**Background**

Small studios and homes often have room for one good table. It has to serve for dining, for desk work and for standing work. We need a height-adjustable pedestal table: one top on one central column and foot, set by hand by the person using it. There is no power supply where it stands.

**Goals**

- Height from 750 mm or lower to 900 mm or higher, with a solid stop at each end.
- It stays at any height, loaded or empty, without a catch to set.
- With 500 N spread over the top, the hand force to raise it is at most 40 N. The full travel takes less than a minute.
- The top seats six: at least 1250 x 800 mm.
- It stays upright with 350 N placed 50 mm inside any edge or corner.
- With 300 N placed 50 mm inside a corner, that corner dips by 10 mm at most.
- The top does not knock or turn when a corner is pushed sideways.

**Constraints**

- Volume: 300 a year.
- Plan size at most 1600 x 1000 mm. The foot stays within an 800 mm circle, clear of chairs.
- Mass at most 75 kg, so that two people can move it.
- Dry indoor use, on floors uneven by up to 3 mm under the foot.
- Parts that close on each other within reach leave at least 25 mm for fingers.
- A 12 mm test finger cannot reach the drive.
- A hand force of 150 N against either stop does no damage.
- It may be lifted by its top without coming apart.

# The design

## What the loads ask

The top is 1400 x 900 mm, which gives two places on each long side and one at each end. I set the travel from 730 to 950 mm, so short and tall users have something beyond the required range.

The moving parts are estimated at 37 kg, or 363 N. With 500 N on the top, the lift carries 863 N. The worst bending comes from 350 N near a corner, 650 mm along and 400 mm across from the axis: 350 x 763 mm = 267 Nm. The column guides must take that moment, and the lift must not.

## Lifting 500 N with 40 N

A gas spring is quick, but it can only balance one weight. Set for the 363 N of the table itself, it leaves the user to lift the other 500 N. A hand-wound screw handles any load.

The screw is Tr24x3. Its lead angle is atan(3/(π x 22.5)) = 2.4°, against a friction angle of about 7° when greased, so it holds itself. At 3 mm a turn the travel would take 73 turns, over a minute at one turn a second. A two-start thread would halve that, but its 4.9° lead angle gives away much of the holding margin. I keep the single start and gear the crank 26:13. One turn then lifts 6 mm, and the travel takes 37 turns.

Screw torque is 863 x 11.25 x tan 9.4° = 1.6 Nm, so the crank needs 3.2 Nm. At a 140 mm throw that is 23 N. With friction in chain, bearings and guides I estimate 33 N.

## Bringing the crank out to the hand

The column fills the screw's axis, so the crank stands 370 mm to one side. A horizontal crank at the table's edge would need bevel gears, and its knob would sweep 140 mm below its shaft, where people sit. An upright crank needs only a roller chain between parallel shafts.

The chain is 05B-1 with 112 links, tight at 369.6 mm between centres. Slots in the crank boss and beam give 8 mm of adjustment. The chain runs inside a steel tray that is also the main beam of the frame, and the wooden top closes it.

## Keeping the top upright and square

A rectangular inner tube would not turn, but its fit would depend on the tolerances of two long profiles. I use a round steel tube, 64.8 mm outside and 54 mm inside, in a 65 mm acetal bush. Its bending stress is 267,000/13,830 mm³ = 19 MPa.

A round tube can spin, so a block on its lower end carries two acetal shoes. Each has a V groove riding on a 60° ridge inside the column. A set screw pushes the shoe out until the play is gone, with 2 mm of adjustment either way. At full height the shoes are still 330 mm below the bush's seat in the cap, so the corner load puts about 810 N on each guide level.

The screw runs in a bronze nut on a steel post inside the tube. The post's foot has a spigot 0.6 mm smaller than the post's bore, so the post can lean to the screw's line.

## A foot that does not tip

Six glides stand on a 325 mm radius, one close to the direction of each corner. The tipping line is 281 mm from the axis. The corner load lies 671 mm out in the worst direction, 390 mm beyond that line.

At an estimated 64 kg the table tips at 628 x 281/390 = 453 N. A 600 mm foot, with its glides at 275 mm, would tip at 345 N and fail. The foot is therefore 700 mm across. Without the 9.5 kg steel ring under it, the limit would be about 386 N, too close to 350 N for someone leaning suddenly.

## The frame under the wood

Two cross tubes, 40 x 15 x 2 mm, pass through notches in the beam 300 mm each side of the axis and carry two rails. A load at 650 mm puts 350 x 950/600 = 554 N on the nearer cross tube. If the wood gave no help, the stress would be 554 x 345/923 mm³ = 207 MPa at the beam and 554 x 250/658 mm³ = 210 MPa at the screw holes 150 mm out, below the 235 MPa yield of S235. The 22 mm MDF shares the load, so the real stress should be well below that.

A 3 mm lid welded to the tray between the cross tubes makes a closed box of it. An open tray would twist far too easily under a load on a long side.

## Making 300 a year

- **Foot:** sand-cast A356 aluminium, which avoids a die-casting tool. It has 7 mm walls, 2° draft and six ribs. Seats and glide bosses are milled. A raised degree scale runs round the rim.
- **Column:** extruded 6063, 188 x 95 mm with 3 mm walls. The ridges and screw ports come with the profile. The accurate bore is in a separate milled cap.
- **Beam, lid, ballast and small plates:** laser-cut S235. The beam is then bent.
- **Tube, screw, nut, foot of the post, bush and knob:** turned. Moulds for the acetal pieces would serve too few parts.
- **Top:** routed MDF, lacquered.
- **Crank:** 10 mm cold-drawn stainless 304 rod, bent and polished.

Chain, sprockets, 51101 thrust bearing, lined bushes, spring pins, inserts, glides, hole plug and screws are bought.

## Order of assembly

Weld the tube to its flange and weld up the frame. Assemble screw, nut and post. Slip cap and bush over the tube, then fit the guide block with its shoes pushed in. Insert the jack from below and pin on the small sprocket.

Slide the column over, screw on the cap and set the shoes through two 5.5 mm holes. Fit glides and ballast to the foot, then the column and the post, whose screws pass up through the ballast's bore. Pin the large sprocket to the crank in the frame, then press the plug into the tray's assembly hole. Bolt on the frame with its crank, thread and tension the chain, and screw on the top.

## Check against the brief

- **Height and stops:** met, 730 to 950 mm. The screw's collar lands on the nut at the bottom; a washer on its end meets the nut at the top.
- **Holding:** met by the 2.4° lead angle with a greased thread.
- **Hand force:** estimated 33 N, to be tested. **Time:** met, 37 turns at one a second.
- **Top and plan size:** met, 1400 x 900 mm. **Foot:** met, 700 mm.
- **Tipping:** met by calculation at about 450 N near a corner, the worst place. It rests on the estimated mass.
- **Corner dip:** estimated 8 mm, without the give of column and foot; to be tested. About half is the overhanging wood. The missing give has 2 mm left and must be worked out before release; if it needs more, the frame must be stiffer.
- **Knock and turning:** to be tested once the shoes are set. They don't take up the 0.2 mm between tube and bush; if the top knocks there, the bush must be bored closer to the tube.
- **Mass:** estimated 64 kg, to be weighed.
- **Uneven floor:** met, 4 mm between the highest and lowest glide settings.
- **Finger gap:** not yet met, and to be checked after welding. It is 27.5 mm between bush rim and flange at the lowest height, less the weld round the tube and the coat on the cap, which together may take 2.5 mm. A fillet with 3 mm legs alone would leave 24.5 mm, so the column must be made shorter to suit the weld.
- **Test finger:** met. The tray's 11 mm assembly hole keeps out the test finger but not a small child's, so a plug closes it once the crank's pin is in. The widest openings left are the 7 mm slits at the tray's corners.
- **150 N at a stop:** to be tested. The chain sees 150 x 140/33.1 = 634 N against 4400 N breaking load. The crank rod is the weak spot: torsion and bending combine to about 205 MPa at the bend, near the yield of soft 304. At the cross hole for the sprocket's pin, 21,000/130 mm³ = 162 MPa of shear equals about 280 MPa in tension, which is above it. The rod is therefore cold drawn, ordered with a yield of at least 350 MPa.
- **Lifting by the top:** to be tested. Lift washer, sprocket pin, thread, nut screws and foot pin carry the foot and column.

The knob hangs 153 mm below the table surface, so at the lowest setting it is 577 mm above the floor. It takes knee room on that side and is best parked inward, as drawn.

design.py (build123d, millimetres) builds the pieces and their assembly, and ends with product, the parts list, where each made piece names the folder of its shop programs. Part 1 of 2:

FILE: design.py
"""Pedestal table, raised by a crank through a roller chain and a self-locking lead screw."""
from math import acos, cos, degrees, pi, radians, sin, tan

from build123d import *


LOWEST, HIGHEST, HEIGHT = 730, 950, 875
UP = (Align.CENTER, Align.CENTER, Align.MIN)
DOWN = (Align.CENTER, Align.CENTER, Align.MAX)
CLEAR = {4: 4.5, 5: 5.5, 6: 6.6, 8: 9}  # clearance holes for M4 to M8
CORE = {4: 3.3, 5: 4.2, 6: 5, 8: 6.8}  # tap drills
SINK = {5: 11.2, 6: 13.44}  # countersinks for ISO 10642
EDGE, TAP_ROOM, POINT = 0.5, 3, 0.3  # lead-in chamfers; drilled beyond a blind thread; a drill's point, as part of its diameter

# Top
TOP_L, TOP_W, TOP_T, TOP_CORNER, TOP_EDGE = 1400, 900, 22, 3, 2
BEVEL_W, BEVEL_H = 60, 10
INSERT_D, INSERT_L, INSERT_HOLE, INSERT_DEPTH = 10, 15, 8.2, 17
BUTTON_D, BUTTON_H, BUTTON_STEM, BUTTON_L, BUTTON_RIB = 20, 3, 8, 9, 0.2

# Base, a sand casting
BASE_R, CROWN_Z, FIELD_R, FIELD_Z, RIM_ARC, RIM_Z, SKIRT_Z, SKIRT_ROUND = 350, 50, 300, 35, 70, 3, 12, 6
LINE_R, LINE_DEPTH = 2.5, 1  # the fine groove between field and rim
TICK_R, TICK_L, TICK_W, TICK_H, TICK_STEP, SCALE_ZERO = 326, 43, 6, 2, 10, -30
BASE_WALL, DRAFT, CAST_FILLET, SEAT_Z, SEAT_PLAY = 7, 2, 4, 46, 1.6
PAD_R, PAD_TAPER, PAD_Z, SPOT_D, SPOT_Z, FOOT_SPOT, WASHER_T = 105, 70, 34, 20, 38, 48, 1.6
RIBS, RIB_T, RIB_START, RIB_ANGLE = 6, 6, 60, 30  # a rib and its glide point at each corner of the top
GLIDE_R, GLIDE_BOSS, GLIDE_SPOT, GLIDE_Z, GLIDE_TAP = 325, 20, 28, 7, 13
GLIDE_D, GLIDE_H, GLIDE_L = 25, 5, 12  # each levels by 2 up or down
BALLAST_D, BALLAST_BORE, BALLAST_T, BALLAST_PLAY = 590, 300, 6, 2
BALLAST_Z, BALLAST_R, BALLAST_BOSS, BALLAST_TAP = 10, 220, 16, 12

# Column and cap
COLUMN_W, COLUMN_D, COLUMN_L, COLUMN_CORNER, CAP_T = 188, 95, 578, 22, 8
COLUMN_WALL, RIDGE_X, RIDGE_W, RIDGE_FLANK, KEY_HOLE = 3, 78, 11, 30, 5.5
PORT_X, PORT_Y, PORT_BOSS, PORT_MOUTH, PORT_ROUND, PORT_TAP, CAP_TAP = 84, 30, 15, 0.6, 0.8, 24, 14  # the mouth is that part of a port's diameter

# Guides: a bush in the bored cap, and two shoes that are screwed out against the column's ridges until no play is left
NECK_D, NECK_H, BUSH_BORE = 82, 1.5, 65
BUSH_SEAT, BUSH_FIT, BARB, BARB_L, BARB_LAND, BARB_PLAY = 74, 0.05, 0.3, 12, 2, 0.6  # the barb clears the thickest plate with its coat
BUSH_L, BUSH_SKIRT = 125, 73  # under the cap; the tube runs in two diameters of bush
TUBE_D = BUSH_BORE - 0.2
TUBE_BORE, TUBE_L = 54, 600
RING_L, RING_W, RING_H, RING_BORE, RING_SCREW_Z, SOCKET_D, SOCKET_X = 132, 80, 30, 64.9, 7, 20, 40
SHOE_D, SHOE_HEAD, STEM_L, STEM_FIT, SHOE_TAP, SHOE_SCREW, SHOE_SET = 40, 20, 26, 0.02, 22, 20, 2  # each can be set 2 in or out

# Frame
BOX_W, BOX_H, BOX_WALL, BOX_CORNER = 40, 15, 2, 3
RAIL_L, RAIL_Y, RAIL_MITRE, RAIL_SCREW_X = 766, 330, 30, 360
RAIL_CAP_L, RAIL_CAP_W, RAIL_CAP_T = 44, 13, 2
SPACER_D, SPACER_HOLE = 12, 12.5  # spacers keep the screws from crushing the tubes
CROSS_X, CROSS_SCREW_Y, NOTCH_W = 300, 150, BOX_W + 0.4
BEAM_L, BEAM_W, BEAM_H, BEAM_T, BEAM_BEND, BEAM_CORNER, BEAM_HOLE = 840, 110, 36, 4, 4, 9, 42
DRIFT_D, ANVIL_D = 6, 11  # ways for the tools that press in the crank's pin, too narrow for a finger
PLUG_D, PLUG_H, PLUG_L = 14, 1.5, 7  # closes the anvil's way to a small child's finger
LID_W, LID_T, LID_DROP, LID_HOLE, LID_BOLT_HOLE = 105, 3, 6, 56, 16
FLANGE_L, FLANGE_W, FLANGE_T, FLANGE_CORNER, FLANGE_HOLE = 160, 90, 11, 10, 14
BOLT_X, BOLT_Y, REGISTER_D, REGISTER_DEPTH = 65, 33, 65, 2

# Jack: thread Tr24x3 to ISO 2904, greased, with a lead angle of 2.4 degrees; thrust ball bearing 51101
SCREW_D, LEAD, FLANK, SCREW_CORE, NUT_BORE, NUT_MAJOR, GROOVE_TIP = 24, 3, 15, 20.5, 21, 24.5, 1.05
BEARING_BORE, BEARING_D, BEARING_H, RACE_T, JOURNAL_BUSH_L = 12, 26, 9, 2.5, 8
COLLAR_D, COLLAR_T, RUN_OUT, THREAD_CHAMFER, END_PLAY, LIFT_WASHER_T = 28, 5, 6, 2.25, 0.3, 2.5
STOP_D, STOP_T, STOP_TAP, STOP_DRILL = 32, 8, 16, 20  # the washer under the thread
POST_D, POST_WALL, FOOT_T, FOOT_SCREW_X, FOOT_TAP = 45, 3, 16, 13, 14
SPIGOT_D, SPIGOT_L, FOOT_PIN_D = 38.4, 20, 6  # the post can lean on its foot, and so finds the line of the screw
NUT_L, NUT_HEAD, NUT_SHANK, NUT_RELIEF, NUT_RELIEF_L, NUT_SCREW_Z = 46, 6, 38.7, 25.5, 14, 7

# Chain drive: roller chain 05B-1 to ISO 606, and its stock sprockets
CHAIN_PITCH, LINKS, ROLLER_D, PLATE_H, CHAIN_INSIDE, CHAIN_W = 8, 112, 5, 7.1, 3, 8
TOOTH_W, TOOTH_TIP, TOOTH_SEAT, TOOTH_FLANK = 2.8, 1.7, 2.6, 30
SMALL_TEETH, SMALL_HUB, SMALL_L, SMALL_PIN, LARGE_TEETH, LARGE_HUB, LARGE_L, LARGE_PIN = 13, 23, 13, 22, 26, 40, 16, 35
PIN_D, PIN_H, THRUST_D, THRUST_T = 4, 8, 20, 2

# Crank
CRANK_X, ROD_D, THROW, ARM_SLOPE, ROD_BEND, ARM_DROP, KNOB_DROP = 370, 10, 140, 4, 15, 15, 39
BOSS_L, BOSS_NOSE, BOSS_ROOT = 29, 16, 28
BOSS_D, BOSS_T, STUD_X, STUD_Y, TENSION, SLEEVE_D, SLEEVE_L, SLEEVE_SINK, CRANK_FLOAT = 68, 4, 14, 21, CHAIN_PITCH, 12, 10, 2, 1.5
KNOB_D, KNOB_H, KNOB_NECK, KNOB_WAIST, KNOB_SHOULDER_Z, KNOB_RIM_Z = 55, 27, 17, 24, 12, 16
KNOB_CROWN, KNOB_COVE, KNOB_ROUND = 1, 6, 5
KNOB_BORE, KNOB_BORE_L, KNOB_SINK, KNOB_FLOAT, KNOB_TAP = ROD_D + 0.3, 12, 11, 0.4, 11
PIVOT_D, PIVOT_L, PIVOT_HEAD, PIVOT_HEAD_H, PIVOT_THREAD = 6, 10, 10, 4.5, 9.5  # shoulder screw ISO 7379

# Heights above the floor, and the lengths that follow from them
FALL, RISE = HEIGHT - LOWEST, HIGHEST - HEIGHT
UNDER_Z = HEIGHT - TOP_T
BOX_Z = UNDER_Z - BOX_H
BEAM_Z = UNDER_Z - BEAM_H
FLOOR_Z = BEAM_Z + BEAM_T
FLANGE_Z = BEAM_Z - FLANGE_T
BEARING_Z = FLANGE_Z + REGISTER_DEPTH - BEARING_H
TEETH_Z = BEAM_Z + LIFT_WASHER_T + END_PLAY + SMALL_L - TOOTH_W  # their underside; the small sprocket's hub points down, the large one's up
NOSE_Z = BEAM_Z - BOSS_L
CAP_Z = SEAT_Z + COLUMN_L
POST_Z = SEAT_Z + FOOT_T
TUBE_Z = FLANGE_Z + REGISTER_DEPTH - TUBE_L
RING_Z = TUBE_Z + RING_H / 2
KEY_Z = RING_Z - FALL - SEAT_Z  # the shoes' screws face the key holes at the lowest height
SHOE_X, SHOE_L = SOCKET_X + SHOE_SET, STEM_L + SHOE_HEAD
NUT_Z = BEARING_Z - COLLAR_T - FALL - NUT_L  # the screw's collar meets the nut at the lowest height
TIP_Z = NUT_Z - RISE  # the stop washer meets the nut at the greatest height
POST_L = NUT_Z + NUT_L - NUT_HEAD - POST_Z
SCREW_L = BEARING_Z - TIP_Z
SCREW_TOP = TEETH_Z + TOOTH_W - BEARING_Z
THREAD_L = SCREW_L - COLLAR_T - RUN_OUT
CROSS_L = 2 * RAIL_Y - BOX_W
BOSS_TOP = TEETH_Z - THRUST_T - BEAM_Z
DRIFT_Z = TEETH_Z + PIN_H - BEAM_Z
ROD_TOP = UNDER_Z - BUTTON_H - CRANK_FLOAT - NOSE_Z  # ends just under the thrust button
ROD_PIN = TEETH_Z + PIN_H - NOSE_Z
ROD_END = KNOB_DROP + KNOB_BORE_L
JOURNAL_D, SLOT_W = BEARING_BORE - 0.02, THRUST_D + 0.6

# Hole patterns
PORTS = [(i * PORT_X, j * PORT_Y) for i in (-1, 1) for j in (-1, 1)]
BOLTS = [(i * BOLT_X, j * BOLT_Y) for i in (-1, 1) for j in (-1, 1)]
CAP_SCREWS = [(i * PORT_X, 0) for i in (-1, 1)]
FOOT_SCREWS = [(i * FOOT_SCREW_X, 0) for i in (-1, 1)]
STUDS = [(CRANK_X + i * STUD_X, j * STUD_Y) for i in (-1, 1) for j in (-1, 1)]
RING_HOLES = [RING_H / 2 + k * RING_SCREW_Z for k in (-1, 1)]
TOP_SCREWS = [(i * x, j * y) for x, y in ((RAIL_SCREW_X, RAIL_Y), (CROSS_X, CROSS_SCREW_Y)) for i in (-1, 1) for j in (-1, 1)]
POST_HOLES = [(CLEAR[FOOT_PIN_D], SPIGOT_L / 2), (CLEAR[4], NUT_Z + NUT_SCREW_Z - POST_Z)]
RIB_ANGLES = [RIB_ANGLE + 360 * k / RIBS for k in range(RIBS)]
GLIDES, BALLAST_SCREWS = ([(r * cos(radians(a)), r * sin(radians(a))) for a in RIB_ANGLES] for r in (GLIDE_R, BALLAST_R))
TICKS = [SCALE_ZERO + a for a in range(0, 360, TICK_STEP) if a % 90]  # the quarters stay free for numbers


def make_top():
    with BuildPart() as top:
        with BuildSketch():
            Rectangle(TOP_L - 2 * BEVEL_W, TOP_W - 2 * BEVEL_W)
        with BuildSketch(Plane.XY.offset(BEVEL_H)):
            Rectangle(TOP_L, TOP_W)
        loft()
        extrude(top.faces().sort_by(Axis.Z)[-1], TOP_T - BEVEL_H)
        with BuildSketch():
            RectangleRounded(TOP_L, TOP_W, TOP_CORNER)
        extrude(amount=TOP_T, mode=Mode.INTERSECT)
        fillet(top.edges().group_by(Axis.Z)[-1], TOP_EDGE)
        with Locations(*TOP_SCREWS, (CRANK_X, 0)):  # for the inserts and the thrust button
            Cylinder(INSERT_HOLE / 2, INSERT_DEPTH, align=UP, mode=Mode.SUBTRACT)
    return top.part


def dome(inset):
    """Half section of the base's crown and rim, so far under its skin."""
    sag, lean = CROWN_Z - FIELD_Z, (SKIRT_Z - RIM_Z) * tan(radians(DRAFT))
    with BuildSketch(Plane.XZ) as section:
        with BuildLine():
            RadiusArc((0, CROWN_Z - inset), (FIELD_R, FIELD_Z - inset), (FIELD_R**2 + sag**2) / (2 * sag))
            RadiusArc((FIELD_R, FIELD_Z - inset), (BASE_R - inset - lean, SKIRT_Z - inset / 3), RIM_ARC - inset)
            Polyline((BASE_R - inset - lean, SKIRT_Z - inset / 3), (BASE_R - inset, RIM_Z), (0, RIM_Z), (0, CROWN_Z - inset))
        make_face()
        fillet(section.vertices().sort_by(Axis.X)[-2], SKIRT_ROUND)
    return section.sketch


def base_skin():
    """The base as if it were solid, with the raised ticks of its protractor."""
    with BuildPart() as tick:
        with BuildSketch(Plane.XY.offset(SKIRT_Z)):
            with Locations((TICK_R, 0)):
                SlotOverall(TICK_L, TICK_W)
        extrude(amount=FIELD_Z, taper=DRAFT)
        revolve(dome(-TICK_H), Axis.Z, mode=Mode.INTERSECT)
    with BuildPart() as skin:
        revolve(dome(0), Axis.Z)
        with Locations((0, 0, FIELD_Z + LINE_R - LINE_DEPTH)):
            Torus(FIELD_R, LINE_R, mode=Mode.SUBTRACT)
        with Locations(*[Rot(Z=angle) for angle in TICKS]):
            add(tick.part)
    return skin.part


def base_hollow():
    """The room under the base, round a thick pad and ribs with bosses for the ballast and the glides."""
    with BuildPart() as rib:
        with BuildSketch(Plane.XY.offset(RIM_Z)) as plan:
            SlotCenterPoint(((RIB_START + GLIDE_R) / 2, 0), (GLIDE_R, 0), RIB_T)
            for r, d in ((GLIDE_R, GLIDE_BOSS), (BALLAST_R, BALLAST_BOSS)):
                with Locations((r, 0)):
                    Circle(d / 2)
            fillet(plan.vertices().filter_by_position(Axis.X, PAD_R, GLIDE_R), 3 * CAST_FILLET)
        extrude(amount=CROWN_Z, taper=-DRAFT)
    with BuildPart() as hollow:
        with BuildSketch(Plane.XZ) as section:
            add(Plane.XZ.to_local_coords(dome(BASE_WALL)))
            Polygon((0, PAD_Z), (PAD_R, PAD_Z), (PAD_R + PAD_TAPER, CROWN_Z), (0, CROWN_Z), align=None, mode=Mode.SUBTRACT)
            fillet(section.vertices().filter_by_position(Axis.X, PAD_R - 1, FIELD_R + 1), RIM_ARC)
        revolve(axis=Axis.Z)
        with PolarLocations(0, RIBS, RIB_ANGLE):
            add(rib.part, mode=Mode.SUBTRACT)
        fillet(hollow.edges(Select.NEW).filter_by(lambda e: e.bounding_box().min.Z > RIM_Z + 1), CAST_FILLET)
    return hollow.part


def column_outline(play=0):
    with BuildSketch() as outline:
        RectangleRounded(COLUMN_W + play, COLUMN_D + play, COLUMN_CORNER + play / 2)
    return outline.sketch


def make_base():
    with BuildPart() as base:
        add(base_skin())
        add(base_hollow(), mode=Mode.SUBTRACT)
        with BuildSketch(Plane.XY.offset(SEAT_Z)):
            add(column_outline(SEAT_PLAY))
        extrude(amount=CROWN_Z, mode=Mode.SUBTRACT)
        with Locations(Pos(Z=SPOT_Z)):
            Cylinder(FOOT_SPOT / 2, SPOT_Z, align=DOWN, mode=Mode.SUBTRACT)
            with Locations(*PORTS):
                Cylinder(SPOT_D / 2, SPOT_Z, align=DOWN, mode=Mode.SUBTRACT)
            with Locations(*PORTS, *FOOT_SCREWS):
                Hole(CLEAR[8] / 2)
        with BuildSketch():  # the ballast's seat on the ribs
            Circle(BALLAST_D / 2 + BALLAST_PLAY)
            Circle(BALLAST_BORE / 2 - BALLAST_PLAY, mode=Mode.SUBTRACT)
        extrude(amount=BALLAST_Z, mode=Mode.SUBTRACT)
        with Locations(Pos(Z=BALLAST_Z)), Locations(*BALLAST_SCREWS):
            add(tapped(6, BALLAST_TAP), mode=Mode.SUBTRACT)
        with Locations(Pos(Z=GLIDE_Z)), Locations(*GLIDES):
            Cylinder(GLIDE_SPOT / 2, GLIDE_Z, align=DOWN, mode=Mode.SUBTRACT)
            add(tapped(8, GLIDE_TAP), mode=Mode.SUBTRACT)
    return base.part


def make_ballast():
    with BuildPart() as ballast:
        Cylinder(BALLAST_D / 2, BALLAST_T, align=UP)
        Hole(BALLAST_BORE / 2)
        with Locations(*BALLAST_SCREWS), Locations(Rot(X=180)):
            CounterSinkHole(CLEAR[6] / 2, SINK[6] / 2, BALLAST_T, 90)
    return ballast.part


def ridge_half(x):
    """Half the width of a guide ridge, so far from the column's axis."""
    return RIDGE_W / 2 + (x - RIDGE_X) * tan(radians(RIDGE_FLANK))


def ridge_section(start):
    """A guide ridge along Y, from start into the column's wall."""
    end = (COLUMN_W - COLUMN_WALL) / 2
    with BuildSketch() as section:
        Polygon(*[(i * ridge_half(y), y) for i, y in ((-1, start), (1, start), (1, end), (-1, end))], align=None)
    return section.sketch


def column_section():  # one hollow
    with BuildSketch() as section:
        add(column_outline())
        add(column_outline(-2 * COLUMN_WALL), mode=Mode.SUBTRACT)
        with PolarLocations(0, 2, 90):
            add(ridge_section(RIDGE_X))
        with GridLocations(2 * PORT_X + PORT_BOSS, 2 * PORT_Y, 2, 2):
            SlotCenterToCenter(PORT_BOSS, PORT_BOSS)
        add(column_outline(), mode=Mode.INTERSECT)
        for d, y in ((CORE[8], -PORT_Y), (CORE[6], 0), (CORE[8], PORT_Y)):
            with Locations((0, y)):
                Rectangle(2 * PORT_X, PORT_MOUTH * d, mode=Mode.SUBTRACT)
                with GridLocations(2 * PORT_X, 0, 2, 1):
                    Circle(d / 2, mode=Mode.SUBTRACT)
        blends = (COLUMN_W / 2 - COLUMN_CORNER, PORT_X)
        fillet([v for v in section.face().inner_wires()[0].vertices() if round(abs(v.X), 2) not in blends], PORT_ROUND)
    return section.sketch


def make_column():
    with BuildPart() as column:
        extrude(column_section(), COLUMN_L)
        with Locations(*PORTS):
            Cylinder(8 / 2, PORT_TAP, align=UP, mode=Mode.SUBTRACT)  # M8
        with Locations(Pos(Z=COLUMN_L)), Locations(*CAP_SCREWS):
            Hole(6 / 2, CAP_TAP)  # M6
        with Locations(Pos(Z=KEY_Z) * Rot(Y=90)):
            Hole(KEY_HOLE / 2)  # for the key that sets the shoes
    return column.part


def make_cap():
    with BuildPart() as cap:
        extrude(column_outline(), CAP_T)
        Hole(BUSH_SEAT / 2)
        with Locations(Pos(Z=CAP_T)), Locations(*CAP_SCREWS):
            CounterSinkHole(CLEAR[6] / 2, SINK[6] / 2, counter_sink_angle=90)
    return cap.part


def turned(*corners):
    """Revolves a half section, given as (diameter, z), about Z."""
    with BuildPart() as piece:
        with BuildSketch(Plane.XZ):
            Polygon(*[(d / 2, z) for d, z in corners], align=None)
        revolve(axis=Axis.Z)
    return piece.part


def tapped(d, depth):
    """The room of a blind thread from z = 0 up, with the tap drill's run-out and point."""
    return turned((0, 0), (d, 0), (d, depth), (CORE[d], depth), (CORE[d], depth + TAP_ROOM), (0, depth + TAP_ROOM + POINT * CORE[d]))


def rims(piece, d, z):
    """The circular edges of that diameter at that height."""
    return piece.edges().filter_by(GeomType.CIRCLE).filter_by(lambda e: abs(2 * e.radius - d) + abs(e.arc_center.Z - z) < 0.01)


def make_guide_bush():
    """Tight in the cap, between its rim and a barb; its long skirt keeps the tube upright until the shoes are set."""
    seat, barb, top = BUSH_SEAT + BUSH_FIT, BUSH_SEAT + 2 * BARB, CAP_T + NECK_H
    with BuildPart() as bush:
        add(turned((0, -BUSH_L), (BUSH_SKIRT, -BUSH_L), (BUSH_SKIRT, -BARB_L), (barb, -BARB_LAND), (barb, -BARB_PLAY), (seat, -BARB_PLAY),
                   (seat, CAP_T), (NECK_D, CAP_T), (NECK_D, top), (0, top)))
        Hole(BUSH_BORE / 2)
        chamfer(rims(bush, BUSH_BORE, -BUSH_L) + rims(bush, BUSH_BORE, top) + rims(bush, NECK_D, top), EDGE)
    return bush.part


def make_slide_ring():
    """A block on the tube's lower end, with a socket for each shoe."""
    with BuildPart() as ring:
        Box(RING_L, RING_W, RING_H)
        Hole(RING_BORE / 2)
        chamfer(rims(ring, RING_BORE, RING_H / 2), EDGE)
        with PolarLocations(SOCKET_X, 2), Locations(Rot(Y=90)):
            Cylinder(SOCKET_D / 2, RING_L / 2, align=UP, mode=Mode.SUBTRACT)
        with PolarLocations(RING_W / 2, 2, 90), Locations(Rot(Y=90)), GridLocations(2 * RING_SCREW_Z, 0, 2, 1):
            CounterSinkHole(CLEAR[5] / 2, SINK[5] / 2, RING_W / 2, 90)
    return ring.part


def make_shoe():
    """Its groove rides on a ridge; the set screw in its stem pushes it off the floor of its socket."""
    with BuildPart() as shoe:
        Cylinder((SOCKET_D + STEM_FIT) / 2, STEM_L, align=UP)
        chamfer(rims(shoe, SOCKET_D + STEM_FIT, 0), EDGE)
        with Locations(Pos(Z=STEM_L)):
            Cylinder(SHOE_D / 2, SHOE_HEAD, align=UP)
        with BuildSketch(Plane.YZ), Locations((0, -SHOE_X)):
            add(ridge_section(RIDGE_X - SHOE_SET))
        extrude(amount=SHOE_D, both=True, mode=Mode.SUBTRACT)
        Hole(CORE[8] / 2)
        Cylinder(8 / 2, SHOE_TAP, align=UP, mode=Mode.SUBTRACT)  # M8
    return shoe.part


def make_sliding_tube():
    with BuildPart() as tube:
        Cylinder(TUBE_D / 2, TUBE_L, align=UP)
        Hole(TUBE_BORE / 2)
        chamfer(rims(tube, TUBE_D, 0), EDGE)
        with Locations(*[Pos(Z=z) * Rot(X=90) for z in RING_HOLES]):
            Hole(5 / 2)  # M5
    return tube.part


def make_flange():
    with BuildPart() as flange:
        with BuildSketch():
            RectangleRounded(FLANGE_L, FLANGE_W, FLANGE_CORNER)
        extrude(amount=FLANGE_T)
        Cylinder(REGISTER_D / 2, REGISTER_DEPTH, align=UP, mode=Mode.SUBTRACT)  # its floor seats the tube and the thrust bearing
        Hole(FLANGE_HOLE / 2)
        with Locations(*BOLTS):
            Hole(8 / 2)  # M8
        chamfer(rims(flange, FLANGE_HOLE, FLANGE_T), EDGE)
    return flange.part

def make_beam():
    """A tray that the top closes, so that no finger reaches the chain."""
    with BuildPart() as beam:
        for plane, width, length in ((Plane.YZ, BEAM_W, BEAM_L), (Plane.XZ, BEAM_L, BEAM_W)):
            with BuildSketch(plane) as section:
                Rectangle(width, BEAM_H, align=UP[1:])
                fillet(section.vertices().group_by(Axis.Y)[0], BEAM_BEND + BEAM_T)
                with Locations((0, BEAM_T)):
                    RectangleRounded(width - 2 * BEAM_T, 2 * BEAM_H, BEAM_BEND, align=UP[1:], mode=Mode.SUBTRACT)
            extrude(amount=length / 2 - BEAM_CORNER, both=True)
        with Locations(Pos(CRANK_X, 0, DRIFT_Z) * Rot(X=90)):
            Hole(DRIFT_D / 2)  # for the punch, from the front
            Cylinder(ANVIL_D / 2, BEAM_W, align=DOWN, mode=Mode.SUBTRACT)  # for the anvil that backs the sprocket's hub
        with Locations(*[(i * CROSS_X, 0, BEAM_H) for i in (-1, 1)]):
            Box(NOTCH_W, BEAM_W, BOX_H, align=DOWN, mode=Mode.SUBTRACT)
        with Locations(Pos(Z=BEAM_H)):
            Box(2 * CROSS_X, BEAM_W, LID_DROP, align=DOWN, mode=Mode.SUBTRACT)
        with BuildSketch():
            Circle(BEAM_HOLE / 2)
            with Locations(*BOLTS):
                Circle(CLEAR[8] / 2)
            with Locations((CRANK_X, 0)):
                SlotCenterToCenter(TENSION, SLOT_W)
            with Locations(*STUDS):
                Circle(5 / 2)  # for clinch studs M5
        extrude(amount=BEAM_T, mode=Mode.SUBTRACT)
    return beam.part


def make_beam_lid():
    """Welded on the walls between the cross tubes, it makes a box of the tray."""
    with BuildPart() as lid:
        with BuildSketch():
            Rectangle(2 * CROSS_X - BOX_W, LID_W)
            Circle(LID_HOLE / 2, mode=Mode.SUBTRACT)
            with Locations(*BOLTS):
                Circle(LID_BOLT_HOLE / 2, mode=Mode.SUBTRACT)
        extrude(amount=LID_T)
    return lid.part


def box_tube(length, holes):
    with BuildPart() as tube:
        with BuildSketch(Plane.YZ):
            RectangleRounded(BOX_W, BOX_H, BOX_CORNER)
            RectangleRounded(BOX_W - 2 * BOX_WALL, BOX_H - 2 * BOX_WALL, BOX_CORNER - BOX_WALL, mode=Mode.SUBTRACT)
        extrude(amount=length / 2, both=True)
        with Locations((-holes, 0), (holes, 0)):
            Hole(CLEAR[6] / 2)
            Cylinder(SPACER_HOLE / 2, BOX_H, align=UP, mode=Mode.SUBTRACT)
    return tube.part


def make_cross_tube():
    return box_tube(CROSS_L, CROSS_SCREW_Y)


def rail_ends():
    """The mitred end faces of a rail, facing outward."""
    a = radians(RAIL_MITRE)
    return [Plane((i * RAIL_L / 2, 0, 0), x_dir=(sin(a), i * cos(a), 0), z_dir=(i * cos(a), -sin(a), 0)) for i in (-1, 1)]


def make_rail():
    with BuildPart() as rail:
        add(box_tube(RAIL_L + BOX_W, RAIL_SCREW_X))
        for end in rail_ends():
            split(bisect_by=end, keep=Keep.BOTTOM)
    return rail.part


def make_rail_cap():
    with BuildPart() as cap:
        with BuildSketch():
            RectangleRounded(RAIL_CAP_L, RAIL_CAP_W, RAIL_CAP_T)
        extrude(amount=RAIL_CAP_T)
    return cap.part


def make_foot():
    with BuildPart() as foot:
        Cylinder(POST_D / 2, FOOT_T, align=UP)
        Cylinder(SPIGOT_D / 2, FOOT_T + SPIGOT_L, align=UP)
        chamfer(rims(foot, SPIGOT_D, FOOT_T + SPIGOT_L), EDGE)
        with Locations(Pos(Z=FOOT_T + SPIGOT_L / 2) * Rot(X=90)):
            Hole(FOOT_PIN_D / 2)
        with Locations(*FOOT_SCREWS):
            add(tapped(8, FOOT_TAP), mode=Mode.SUBTRACT)
    return foot.part


def make_post():
    with BuildPart() as post:
        Cylinder(POST_D / 2, POST_L, align=UP)
        Hole(POST_D / 2 - POST_WALL)
        for d, z in POST_HOLES:
            with Locations(Pos(Z=z) * Rot(X=90)):
                Hole(d / 2)
    return post.part


def groove(root, mouth, z):
    """One turn of a trapezoidal thread's groove from z up, between the diameters of its root and its mouth."""
    half = GROOVE_TIP / 2 + abs(mouth - root) / 2 * tan(radians(FLANK))
    with BuildPart() as turn:
        with BuildSketch(Plane.XZ):
            Polygon((root / 2, z - GROOVE_TIP / 2), (mouth / 2, z - half), (mouth / 2, z + half), (root / 2, z + GROOVE_TIP / 2), align=None)
        sweep(path=Edge.make_helix(LEAD, LEAD, root / 2, (0, 0, z)), is_frenet=True)
    return turn.part


def make_lead_screw():
    turn = groove(SCREW_CORE, SCREW_D + 1, -LEAD)
    with BuildPart() as screw:
        add(turned((0, 0), (SCREW_CORE - 1, 0), (SCREW_D, THREAD_CHAMFER), (SCREW_D, THREAD_L - THREAD_CHAMFER), (SCREW_CORE - 1, THREAD_L),
                   (SCREW_CORE - 1, THREAD_L + RUN_OUT), (COLLAR_D, THREAD_L + RUN_OUT), (COLLAR_D, SCREW_L), (0, SCREW_L)))
        with Locations(Pos(Z=SCREW_L)):
            Cylinder(JOURNAL_D / 2, SCREW_TOP, align=UP)
        chamfer(rims(screw, JOURNAL_D, SCREW_L + SCREW_TOP), EDGE)
        with Locations(Pos(Z=SCREW_L + SCREW_TOP - PIN_H) * Rot(X=90)):
            Hole(PIN_D / 2)
        Cylinder(8 / 2, STOP_TAP, align=UP, mode=Mode.SUBTRACT)  # M8
        Cylinder(CORE[8] / 2, STOP_DRILL, align=UP, mode=Mode.SUBTRACT)
        with Locations(*[(0, 0, z) for z in range(0, THREAD_L + LEAD + 1, LEAD)]):
            add(turn, mode=Mode.SUBTRACT)
    return screw.part


def make_lead_nut():
    turn = groove(NUT_MAJOR, NUT_BORE - 1, (LEAD / 2 - RISE) % LEAD)
    with BuildPart() as nut:
        Cylinder(NUT_SHANK / 2, NUT_L, align=UP)
        with Locations(Pos(Z=NUT_L)):
            Cylinder(POST_D / 2, NUT_HEAD, align=DOWN)
        Hole(NUT_BORE / 2)
        Cylinder(NUT_RELIEF / 2, NUT_RELIEF_L, align=UP, mode=Mode.SUBTRACT)
        chamfer(rims(nut, NUT_SHANK, 0) + rims(nut, POST_D, NUT_L), EDGE)
        with Locations(Pos(Z=NUT_L)):
            Cone(NUT_BORE / 2, NUT_BORE / 2 + THREAD_CHAMFER, THREAD_CHAMFER, align=DOWN, mode=Mode.SUBTRACT)
        with Locations(Pos(Z=NUT_RELIEF_L)):
            Cone(NUT_RELIEF / 2, NUT_BORE / 2, (NUT_RELIEF - NUT_BORE) / 2, align=UP, mode=Mode.SUBTRACT)
        with Locations(Pos(Z=NUT_SCREW_Z) * Rot(X=90)):
            Hole(4 / 2)  # M4
        with Locations(*[(0, 0, z) for z in range(2 * LEAD, NUT_L + 1, LEAD)]):
            add(turn, mode=Mode.SUBTRACT)
    return nut.part


def make_stop_washer():
    return make_ring(CLEAR[8], STOP_D, STOP_T)


def make_crank_boss():
    with BuildPart() as boss:
        add(turned((0, -BOSS_L), (BOSS_NOSE, -BOSS_L), (BOSS_ROOT, -BOSS_T), (BOSS_D, -BOSS_T), (BOSS_D, 0), (THRUST_D, 0), (THRUST_D, BOSS_TOP), (0, BOSS_TOP)))
        Hole(SLEEVE_D / 2)
        with BuildSketch():  # slots to tension the chain
            with GridLocations(2 * STUD_X, 2 * STUD_Y, 2, 2):
                SlotCenterToCenter(TENSION, CLEAR[5])
        extrude(amount=-BOSS_T, mode=Mode.SUBTRACT)
    return boss.part


def make_crank():
    with BuildPart() as crank:
        with BuildLine():
            FilletPolyline((0, 0, ROD_TOP), (0, 0, -ARM_DROP), (-THROW, 0, -ARM_DROP - THROW * tan(radians(ARM_SLOPE))), (-THROW, 0, -ROD_END), radius=ROD_BEND)
        with BuildSketch(Plane.XY.offset(ROD_TOP)):
            Circle(ROD_D / 2)
        sweep()
        chamfer(rims(crank, ROD_D, ROD_TOP) + rims(crank, ROD_D, -ROD_END), EDGE)
        with Locations(Pos(Z=ROD_PIN) * Rot(X=90)):
            Hole(PIN_D / 2)
        with Locations((-THROW, 0, -ROD_END)):
            Cylinder(5 / 2, KNOB_TAP, align=UP, mode=Mode.SUBTRACT)  # M5
    return crank.part


def knob_section():
    """A mushroom that hangs head down: neck, hollow shoulder, round rim, low crown."""
    with BuildSketch(Plane.XZ) as section:
        Polygon((0, 0), (KNOB_NECK / 2, 0), (KNOB_WAIST / 2, -KNOB_SHOULDER_Z), (KNOB_D / 2, -KNOB_RIM_Z), (KNOB_D / 2, KNOB_CROWN - KNOB_H),
                (KNOB_SINK / 2, -KNOB_H), (0, -KNOB_H), align=None)
        fillet(section.vertices().sort_by_distance((KNOB_WAIST / 2, -KNOB_SHOULDER_Z))[0], KNOB_COVE)
        fillet(section.vertices().group_by(Axis.X)[-1], KNOB_ROUND)
    return section.sketch


def make_knob():
    with BuildPart() as knob:
        revolve(knob_section(), Axis.Z)
        CounterBoreHole(CLEAR[6] / 2, KNOB_BORE / 2, KNOB_BORE_L + KNOB_FLOAT)
        with Locations(Pos(Z=-KNOB_BORE_L - PIVOT_L)):
            Cylinder(KNOB_SINK / 2, KNOB_H, align=DOWN, mode=Mode.SUBTRACT)
    return knob.part


def make_ring(bore, outside, height):
    """A washer, sleeve, insert or bearing race."""
    with BuildPart() as ring:
        Cylinder(outside / 2, height, align=UP)
        Hole(bore / 2)
    return ring.part


def make_screw(d, length, countersunk=False):
    """ISO 4762, or ISO 10642 if countersunk."""
    head, key = {5: (8.5, 4), 6: (10, 5), 8: (13, 6)}[d]
    with BuildPart() as screw:
        Cylinder(d / 2, length, align=DOWN)
        if countersunk:
            Cone(d / 2, SINK[d] / 2, (SINK[d] - d) / 2, align=DOWN)
        else:
            Cylinder(head / 2, d, align=UP)
        with BuildSketch(Plane.XY.offset(0 if countersunk else d)):
            RegularPolygon((key - countersunk) / 2, 6, major_radius=False)
        extrude(amount=-0.4 * d if countersunk else -0.55 * d, mode=Mode.SUBTRACT)
    return screw.part


def make_button_screw():
    """ISO 7380 M4x8."""
    with BuildPart() as screw:
        add(turned((0, -8), (4, -8), (4, 0), (7.6, 0), (7.6, 0.5), (4, 2.2), (0, 2.2)))
        with BuildSketch(Plane.XY.offset(2.2)):
            RegularPolygon(2.5 / 2, 6, major_radius=False)
        extrude(amount=-1.3, mode=Mode.SUBTRACT)
    return screw.part


def make_set_screw():
    """ISO 4026 M8."""
    with BuildPart() as screw:
        Cylinder(8 / 2, SHOE_SCREW, align=DOWN)
        chamfer(rims(screw, 8, -SHOE_SCREW), 0.6)
        with BuildSketch():
            RegularPolygon(4 / 2, 6, major_radius=False)
        extrude(amount=-4.7, mode=Mode.SUBTRACT)
    return screw.part


def make_spring_pin(d, length):
    """ISO 8752, as driven in and without its slit; free, it is 0.5 larger"""
    return Rot(X=90) * Pos(Z=-length / 2) * make_ring(0.6 * d, d, length)


def make_lock_nut():
    """ISO 7040 M5."""
    with BuildPart() as nut:
        with BuildSketch():
            RegularPolygon(8 / 2, 6, major_radius=False)
        extrude(amount=4.7)
        with Locations(Pos(Z=4.7)):
            Cone(7.5 / 2, 6.4 / 2, 1.5, align=UP)
        Hole(5 / 2)
    return nut.part


def make_shoulder_screw():
    with BuildPart() as screw:
        Cylinder(5 / 2, PIVOT_THREAD, align=DOWN)
        Cylinder(PIVOT_D / 2, PIVOT_L, align=UP)
        with Locations(Pos(Z=PIVOT_L)):
            Cylinder(PIVOT_HEAD / 2, PIVOT_HEAD_H, align=UP)
        with BuildSketch(Plane.XY.offset(PIVOT_L + PIVOT_HEAD_H)):
            RegularPolygon(3 / 2, 6, major_radius=False)
        extrude(amount=-PIVOT_HEAD_H / 2, mode=Mode.SUBTRACT)
    return screw.part


def make_glide():
    with BuildPart() as glide:
        Cylinder(GLIDE_D / 2, GLIDE_H, align=UP)
        Cylinder(8 / 2, GLIDE_H + GLIDE_L, align=UP)  # M8
    return glide.part


def make_thrust_button():
    with BuildPart() as button:
        Cylinder(BUTTON_D / 2, BUTTON_H, align=UP)
        Cylinder(BUTTON_STEM / 2, BUTTON_H + BUTTON_L, align=UP)
        with Locations(*[(0, 0, BUTTON_H + BUTTON_L * k / 4) for k in (1, 2, 3)]):
            Cylinder(BUTTON_STEM / 2 + BUTTON_RIB, 1)
    return button.part


def make_hole_plug():
    return turned((0, -PLUG_H), (PLUG_D, -PLUG_H), (PLUG_D, 0), (ANVIL_D + 0.1, 0), (ANVIL_D + 0.1, PLUG_L), (0, PLUG_L))


def pitch_radius(teeth):
    return teeth * CHAIN_PITCH / (2 * pi)


def make_sprocket(teeth, bore, hub, length):  # its flanks are straight
    with BuildSketch() as gap:
        Circle(TOOTH_SEAT)
        lean = radians(TOOTH_FLANK)
        Polygon(*[(x, j * (TOOTH_SEAT / cos(lean) + x * tan(lean))) for x, j in
                  ((-TOOTH_SEAT * sin(lean), -1), (TOOTH_TIP, -1), (TOOTH_TIP, 1), (-TOOTH_SEAT * sin(lean), 1))], align=None)
    with BuildPart() as wheel:
        with BuildSketch():
            Circle(pitch_radius(teeth) + TOOTH_TIP)
            with PolarLocations(pitch_radius(teeth), teeth):
                add(gap.sketch, mode=Mode.SUBTRACT)
        extrude(amount=TOOTH_W)
        Cylinder(hub / 2, length, align=UP)
        Hole(bore / 2)
        with Locations(Pos(Z=PIN_H) * Rot(X=90)):
            Hole(PIN_D / 2)
    return wheel.part


def chain_line(grow=0):
    """The chain's pitch line, or a line so far outside it, from the far side of the large sprocket."""
    small, large = pitch_radius(SMALL_TEETH) + grow, pitch_radius(LARGE_TEETH) + grow
    wrap = degrees(acos((small - large) / CRANK_X))
    first, last = (CenterArc((CRANK_X, 0), large, start, wrap).edge() for start in (0, -wrap))
    middle = CenterArc((0, 0), small, wrap, 360 - 2 * wrap).edge()
    return Wire([first, Edge.make_line(first @ 1, middle @ 0), middle, Edge.make_line(middle @ 1, last @ 0), last])


def make_chain():
    line, band = chain_line(), Face(chain_line(PLATE_H / 2), [chain_line(-PLATE_H / 2)])
    with BuildPart() as chain:
        with BuildSketch(Plane.XY.offset(CHAIN_INSIDE / 2), Plane.XY.offset(-CHAIN_W / 2)):
            add(band)
        extrude(amount=(CHAIN_W - CHAIN_INSIDE) / 2, dir=(0, 0, 1))
        with Locations(*[line @ (k / LINKS) for k in range(LINKS)]):
            Cylinder(ROLLER_D / 2, CHAIN_INSIDE)
    return chain.part


if __name__ == "__main__":
    rail, rail_cap, cross_tube, glide, shoe = make_rail(), make_rail_cap(), make_cross_tube(), make_glide(), make_shoe()
    m8x30, m8x20, m8x16, m6x25 = make_screw(8, 30), make_screw(8, 20), make_screw(8, 16), make_screw(6, 25)
    m6x20, m6x16, m5x14 = make_screw(6, 20, True), make_screw(6, 16, True), make_screw(5, 14, True)
    m4x8, set_screw, stud, lock_nut = make_button_screw(), make_set_screw(), Cylinder(5 / 2, 16, align=UP), make_lock_nut()
    insert, washer, base_washer = make_ring(6, INSERT_D, INSERT_L), make_ring(5.3, 10, 1), make_ring(8.4, 16, WASHER_T)
    sleeve = make_ring(ROD_D + 0.06, SLEEVE_D + 0.04, SLEEVE_L)
    spacer = make_ring(6.4, SPACER_D, BOX_H - BOX_WALL)
    flip = Rot(X=180)
    rails = [Rot(Z=a) * Pos(0, -RAIL_Y, BOX_Z + BOX_H / 2) for a in (0, 180)]
    sockets = [Rot(Z=a) * Pos(SOCKET_X, 0, RING_Z) * Rot(Y=90) for a in (0, 180)]
    knob_x, knob_z = CRANK_X - THROW, NOSE_Z - KNOB_DROP

    assembly = Compound(children=[
        Location() * make_base(),  # Base-1
        *[Pos(x, y) * glide for x, y in GLIDES],  # Glide
        Pos(Z=BALLAST_Z - BALLAST_T) * make_ballast(),  # Ballast-1
        *[Pos(x, y, BALLAST_Z - BALLAST_T) * flip * m6x16 for x, y in BALLAST_SCREWS],  # Ballast screw
        Pos(Z=SEAT_Z) * make_column(),  # Column-1
        *[Pos(x, y, SPOT_Z) * flip * base_washer for x, y in FOOT_SCREWS + PORTS],  # Base washer
        *[Pos(x, y, SPOT_Z - WASHER_T) * flip * m8x30 for x, y in PORTS],  # Column screw
        Pos(Z=CAP_Z) * make_cap(),  # Cap-1
        *[Pos(x, y, CAP_Z + CAP_T) * m6x20 for x, y in CAP_SCREWS],  # Cap screw
        Pos(Z=CAP_Z) * make_guide_bush(),  # Guide bush-1
        Pos(Z=SEAT_Z) * make_foot(),  # Foot-1
        *[Pos(x, y, SPOT_Z - WASHER_T) * flip * m8x20 for x, y in FOOT_SCREWS],  # Foot screw
        Pos(Z=POST_Z + SPIGOT_L / 2) * make_spring_pin(FOOT_PIN_D, POST_D),  # Foot pin-1
        Pos(Z=POST_Z) * make_post(),  # Post-1
        Pos(Z=NUT_Z) * make_lead_nut(),  # Lead nut-1
        *[Pos(Z=NUT_Z + NUT_SCREW_Z) * Rot(X=a) * Pos(Z=POST_D / 2) * m4x8 for a in (90, -90)],  # Nut screw
        Pos(Z=TUBE_Z) * make_sliding_tube(),  # Sliding tube-1
        Pos(Z=RING_Z) * make_slide_ring(),  # Slide ring-1
        *[Pos(Z=TUBE_Z + z) * Rot(X=a) * Pos(Z=RING_W / 2) * m5x14 for a in (90, -90) for z in RING_HOLES],  # Ring screw
        *[place * Pos(Z=SHOE_SET) * shoe for place in sockets],  # Shoe
        *[place * Pos(Z=SHOE_SCREW) * set_screw for place in sockets],  # Shoe screw
        Pos(Z=FLANGE_Z) * make_flange(),  # Flange-1
        Pos(Z=BEAM_Z - JOURNAL_BUSH_L) * make_ring(BEARING_BORE + 0.03, FLANGE_HOLE + 0.04, JOURNAL_BUSH_L),  # Journal bush-1
        Pos(Z=BEARING_Z + BEARING_H - RACE_T) * make_ring(BEARING_BORE + 1, BEARING_D, RACE_T),  # Bearing upper race-1
        Pos(Z=BEARING_Z) * make_ring(BEARING_BORE, BEARING_D, BEARING_H - RACE_T),  # Bearing lower race-1
        Pos(Z=TIP_Z) * make_lead_screw(),  # Lead screw-1
        Pos(Z=TIP_Z - STOP_T) * make_stop_washer(),  # Stop washer-1
        Pos(Z=TIP_Z - STOP_T) * flip * m8x20,  # Stop screw, thread lock-1
        Pos(Z=BEAM_Z) * make_ring(13, 24, LIFT_WASHER_T),  # Lift washer-1
        Pos(Z=BEAM_Z) * make_beam(),  # Beam-1
        Pos(Z=UNDER_Z - LID_DROP) * make_beam_lid(),  # Beam lid-1
        *[Pos(x, y, FLOOR_Z) * m8x16 for x, y in BOLTS],  # Beam screw
        *[Pos(i * CROSS_X, 0, BOX_Z + BOX_H / 2) * Rot(Z=90) * cross_tube for i in (-1, 1)],  # Cross tube
        *[place * rail for place in rails],  # Rail
        *[place * end.location * rail_cap for place in rails for end in rail_ends()],  # Rail cap
        Pos(Z=TEETH_Z + TOOTH_W) * Rot(Y=180) * make_sprocket(SMALL_TEETH, BEARING_BORE, SMALL_HUB, SMALL_L),  # Small sprocket-1
        Pos(CRANK_X, 0, TEETH_Z) * make_sprocket(LARGE_TEETH, ROD_D + 0.02, LARGE_HUB, LARGE_L),  # Large sprocket-1
        Pos(Z=TEETH_Z + TOOTH_W - PIN_H) * make_spring_pin(PIN_D, SMALL_PIN),  # Spindle pin-1
        Pos(CRANK_X, 0, TEETH_Z + PIN_H) * make_spring_pin(PIN_D, LARGE_PIN),  # Crank pin-1

        Pos(CRANK_X, BEAM_W / 2, TEETH_Z + PIN_H) * Rot(X=90) * make_hole_plug(),  # Hole plug-1
        Pos(Z=TEETH_Z + TOOTH_W / 2) * make_chain(),  # Chain-1
        Pos(CRANK_X, 0, BEAM_Z) * make_crank_boss(),  # Crank boss-1
        *[Pos(CRANK_X, 0, z) * sleeve for z in (NOSE_Z + SLEEVE_SINK, BEAM_Z + BOSS_TOP - SLEEVE_L)],  # Plain bearing

        *[Pos(x, y, FLOOR_Z) * flip * stud for x, y in STUDS],  # Stud
        *[Pos(x, y, BEAM_Z - BOSS_T) * flip * washer for x, y in STUDS],  # Boss washer
        *[Pos(x, y, BEAM_Z - BOSS_T - 1) * flip * lock_nut for x, y in STUDS],  # Boss nut
        Pos(CRANK_X, 0, BEAM_Z + BOSS_TOP) * make_ring(10.5, THRUST_D, THRUST_T),  # Thrust washer-1
        Pos(CRANK_X, 0, NOSE_Z) * make_crank(),  # Crank-1
        Pos(knob_x, 0, knob_z) * make_knob(),  # Knob-1
        Pos(knob_x, 0, NOSE_Z - ROD_END) * flip * make_shoulder_screw(),  # Knob screw, thread lock-1
        *[Pos(x, y, BOX_Z + BOX_WALL) * spacer for x, y in TOP_SCREWS],  # Spacer
        Pos(Z=UNDER_Z) * make_top(),  # Top-1
        *[Pos(x, y, UNDER_Z) * insert for x, y in TOP_SCREWS],  # Insert
        Pos(CRANK_X, 0, UNDER_Z - BUTTON_H) * make_thrust_button(),  # Thrust button-1
        *[Pos(x, y, BOX_Z) * flip * m6x25 for x, y in TOP_SCREWS],  # Top screw
    ])

    def copies(name, count):
        return [f"{name}-{k + 1}" for k in range(count)]

    def made(name, material, finish):
        return {name: {"folder": name.lower().replace(" ", "_"), "material": material, "finish": finish}}

    def put(names, way, travel, **how):
        return {"put": [names] if isinstance(names, str) else names, "from": way, "travel": travel, **how}

    ABOVE, BELOW, RIGHT, LEFT, FRONT, BACK = [0, 0, 1], [0, 0, -1], [1, 0, 0], [-1, 0, 0], [0, -1, 0], [0, 1, 0]
    STEEL, BLACK = "mild steel S235", "#161617 paint"
    RATIO = LARGE_TEETH / SMALL_TEETH
    TURN = 360 / (LEAD * RATIO)  # degrees of the crank for 1 mm of lift
    FRAME = ["Beam-1", "Beam lid-1", *copies("Cross tube", 2), *copies("Rail", 2), *copies("Rail cap", 4)]

    product = {
        "name": "Height-adjustable pedestal table",
        "yearly": 300,
        "pieces": {
            **made("Top", "MDF", BLACK),
            **made("Base", "aluminium A356", BLACK),
            **made("Ballast", STEEL, BLACK),
            **made("Column", "aluminium 6063-T6", BLACK),
            **made("Cap", "aluminium 5052-H32", BLACK),
            **made("Guide bush", "acetal (POM)", "black plastic"),
            **made("Slide ring", "aluminium 6061-T6", "aluminium"),
            **made("Shoe", "acetal (POM)", "black plastic"),
            **made("Sliding tube", STEEL, "chrome"),
            **made("Flange", STEEL, "chrome"),
            **made("Beam", STEEL, BLACK),
            **made("Beam lid", STEEL, BLACK),
            **made("Cross tube", STEEL, BLACK),
            **made("Rail", STEEL, BLACK),
            **made("Rail cap", STEEL, BLACK),
            **made("Foot", STEEL, "zinc steel"),
            **made("Post", STEEL, "zinc steel"),
            **made("Lead screw", "steel C45", "blackened steel"),
            **made("Lead nut", "phosphor bronze", "bronze"),
            **made("Stop washer", STEEL, "zinc steel"),
            **made("Crank boss", "aluminium 6061-T6", BLACK),
            **made("Crank", "stainless steel 304", "polished stainless steel"),
            **made("Knob", "acetal (POM)", "black plastic"),
            "Glide": {"bought": "levelling glide M8x12 with locking patch, nylon pad 25", "material": STEEL, "finish": "black plastic", "threads": [
                {"male": True, "d": 8, "pitch": 1.25, "from": [0, 0, GLIDE_H], "to": [0, 0, GLIDE_H + GLIDE_L]}]},
            "Thrust button": {"bought": "push-in furniture glide 20, ribbed stem 8", "material": "HDPE", "finish": "black plastic"},
            "Hole plug": {"bought": f"push-in hole plug {ANVIL_D}, ribbed stem", "material": "HDPE", "finish": "black plastic"},
            "Insert": {"bought": "screw-in insert for wood M6x15", "material": STEEL, "finish": "zinc steel", "threads": [
                {"male": True, "d": INSERT_D, "pitch": -2.5, "from": [0, 0, 0], "to": [0, 0, INSERT_L]},
                {"male": False, "d": 6, "pitch": 1, "from": [0, 0, 0], "to": [0, 0, INSERT_L]}]},
            "Chain": {"bought": f"roller chain 05B-1 ISO 606, {LINKS} links with connecting link", "material": "steel C45", "finish": "blackened steel"},
            **{f"{size} sprocket": {"bought": f"hub sprocket 05B-1, {teeth} teeth, bore {bore} H7, cross hole {PIN_D}", "material": "steel C45", "finish": "blackened steel"}
               for size, teeth, bore in (("Small", SMALL_TEETH, BEARING_BORE), ("Large", LARGE_TEETH, ROD_D))},
            **{f"Bearing {side} race": {"bought": "thrust ball bearing 51101", "material": "bearing steel 100Cr6", "finish": "steel"} for side in ("upper", "lower")},
            **{name: {"bought": f"PTFE-lined wrapped bush ISO 3547 {size}", "material": "phosphor bronze", "finish": "bronze"}
               for name, size in (("Plain bearing", "10x12x10"), ("Journal bush", "12x14x8"))},
            **{name: {"bought": f"spring pin ISO 8752 {d}x{length}", "material": "spring steel", "finish": "blackened steel"}
               for name, d, length in (("Spindle pin", PIN_D, SMALL_PIN), ("Crank pin", PIN_D, LARGE_PIN), ("Foot pin", FOOT_PIN_D, POST_D))},
            "Base washer": {"bought": "ISO7089 M8"},
            "Knob screw, thread lock": {"bought": "shoulder screw ISO 7379 6x10 M5", "material": "alloy steel 42CrMo4", "finish": "blackened steel", "threads": [
                {"male": True, "d": 5, "pitch": 0.8, "from": [0, 0, 0], "to": [0, 0, -PIVOT_THREAD]}]},
            "Spacer": {"bought": "round spacer 6.4x12x13", "material": STEEL, "finish": "zinc steel"},
            "Thrust washer": {"bought": "NYLON M10"},
            "Lift washer": {"bought": "NYLON M12"},
            "Boss washer": {"bought": "ISO7089 M5"},
            "Stud": {"bought": "STUD M5x16"},
            "Boss nut": {"bought": "ISO7040 M5"},
            "Shoe screw": {"bought": f"ISO4026 M8x{SHOE_SCREW}"},
            # the ring, nut and column screws go in with thread lock too
            "Cap screw": {"bought": "ISO10642 M6x20", "finish": "blackened steel"},
            "Ballast screw": {"bought": "ISO10642 M6x16"},
            "Ring screw": {"bought": "ISO10642 M5x14"},
            "Top screw": {"bought": "ISO4762 M6x25", "finish": "blackened steel"},
            "Column screw": {"bought": "ISO4762 M8x30"},
            **{name: {"bought": "ISO4762 M8x20"} for name in ("Foot screw", "Stop screw, thread lock")},
            "Beam screw": {"bought": "ISO4762 M8x16"},
            "Nut screw": {"bought": "ISO7380 M4x8"},
        },
        "bodies": {  # the chain runs round, and the nylon washers lie loose on their shafts
            "stand": ["Base-1"],
            "table": ["Top-1", *FRAME, "Sliding tube-1", "Slide ring-1", "Flange-1", "Journal bush-1", "Bearing upper race-1", "Lift washer-1", "Chain-1",
                      "Crank boss-1", "Thrust washer-1", "Thrust button-1", "Hole plug-1", *copies("Shoe", 2), *copies("Shoe screw", 2),
                      *copies("Ring screw", 4), *copies("Beam screw", 4), *copies("Plain bearing", 2), *copies("Stud", 4), *copies("Boss washer", 4), *copies("Boss nut", 4),
                      *copies("Spacer", 8), *copies("Insert", 8), *copies("Top screw", 8)],
            "spindle": ["Lead screw-1", "Bearing lower race-1", "Small sprocket-1", "Spindle pin-1", "Stop washer-1", "Stop screw, thread lock-1"],
            "crank": ["Crank-1", "Large sprocket-1", "Crank pin-1", "Knob screw, thread lock-1"],
            "knob": ["Knob-1"],
        },
        "joins": [  # the welds are MIG fillets
            ["Sliding tube-1", "Flange-1", "weld"], ["Beam lid-1", "Beam-1", "weld"],
            *[[tube, other, "weld"] for tube in copies("Cross tube", 2) for other in ("Beam-1", "Beam lid-1", "Rail-1", "Rail-2")],
            *[[cap, f"Rail-{k // 2 + 1}", "weld"] for k, cap in enumerate(copies("Rail cap", 4))],
            ["Guide bush-1", "Cap-1", "snap"], *[[name, "Slide ring-1", "press"] for name in copies("Shoe", 2)],
            ["Journal bush-1", "Flange-1", "press"], *[[bush, "Crank boss-1", "press"] for bush in copies("Plain bearing", 2)],
            *[[name, "Beam-1", "press"] for name in copies("Stud", 4)],  # clinched by their flush, ribbed heads
            ["Thrust button-1", "Top-1", "press"], ["Hole plug-1", "Beam-1", "press"], ["Foot pin-1", "Foot-1", "press"],
            ["Spindle pin-1", "Lead screw-1", "press"], ["Spindle pin-1", "Small sprocket-1", "press"],
            ["Crank pin-1", "Crank-1", "press"], ["Crank pin-1", "Large sprocket-1", "press"],
        ],
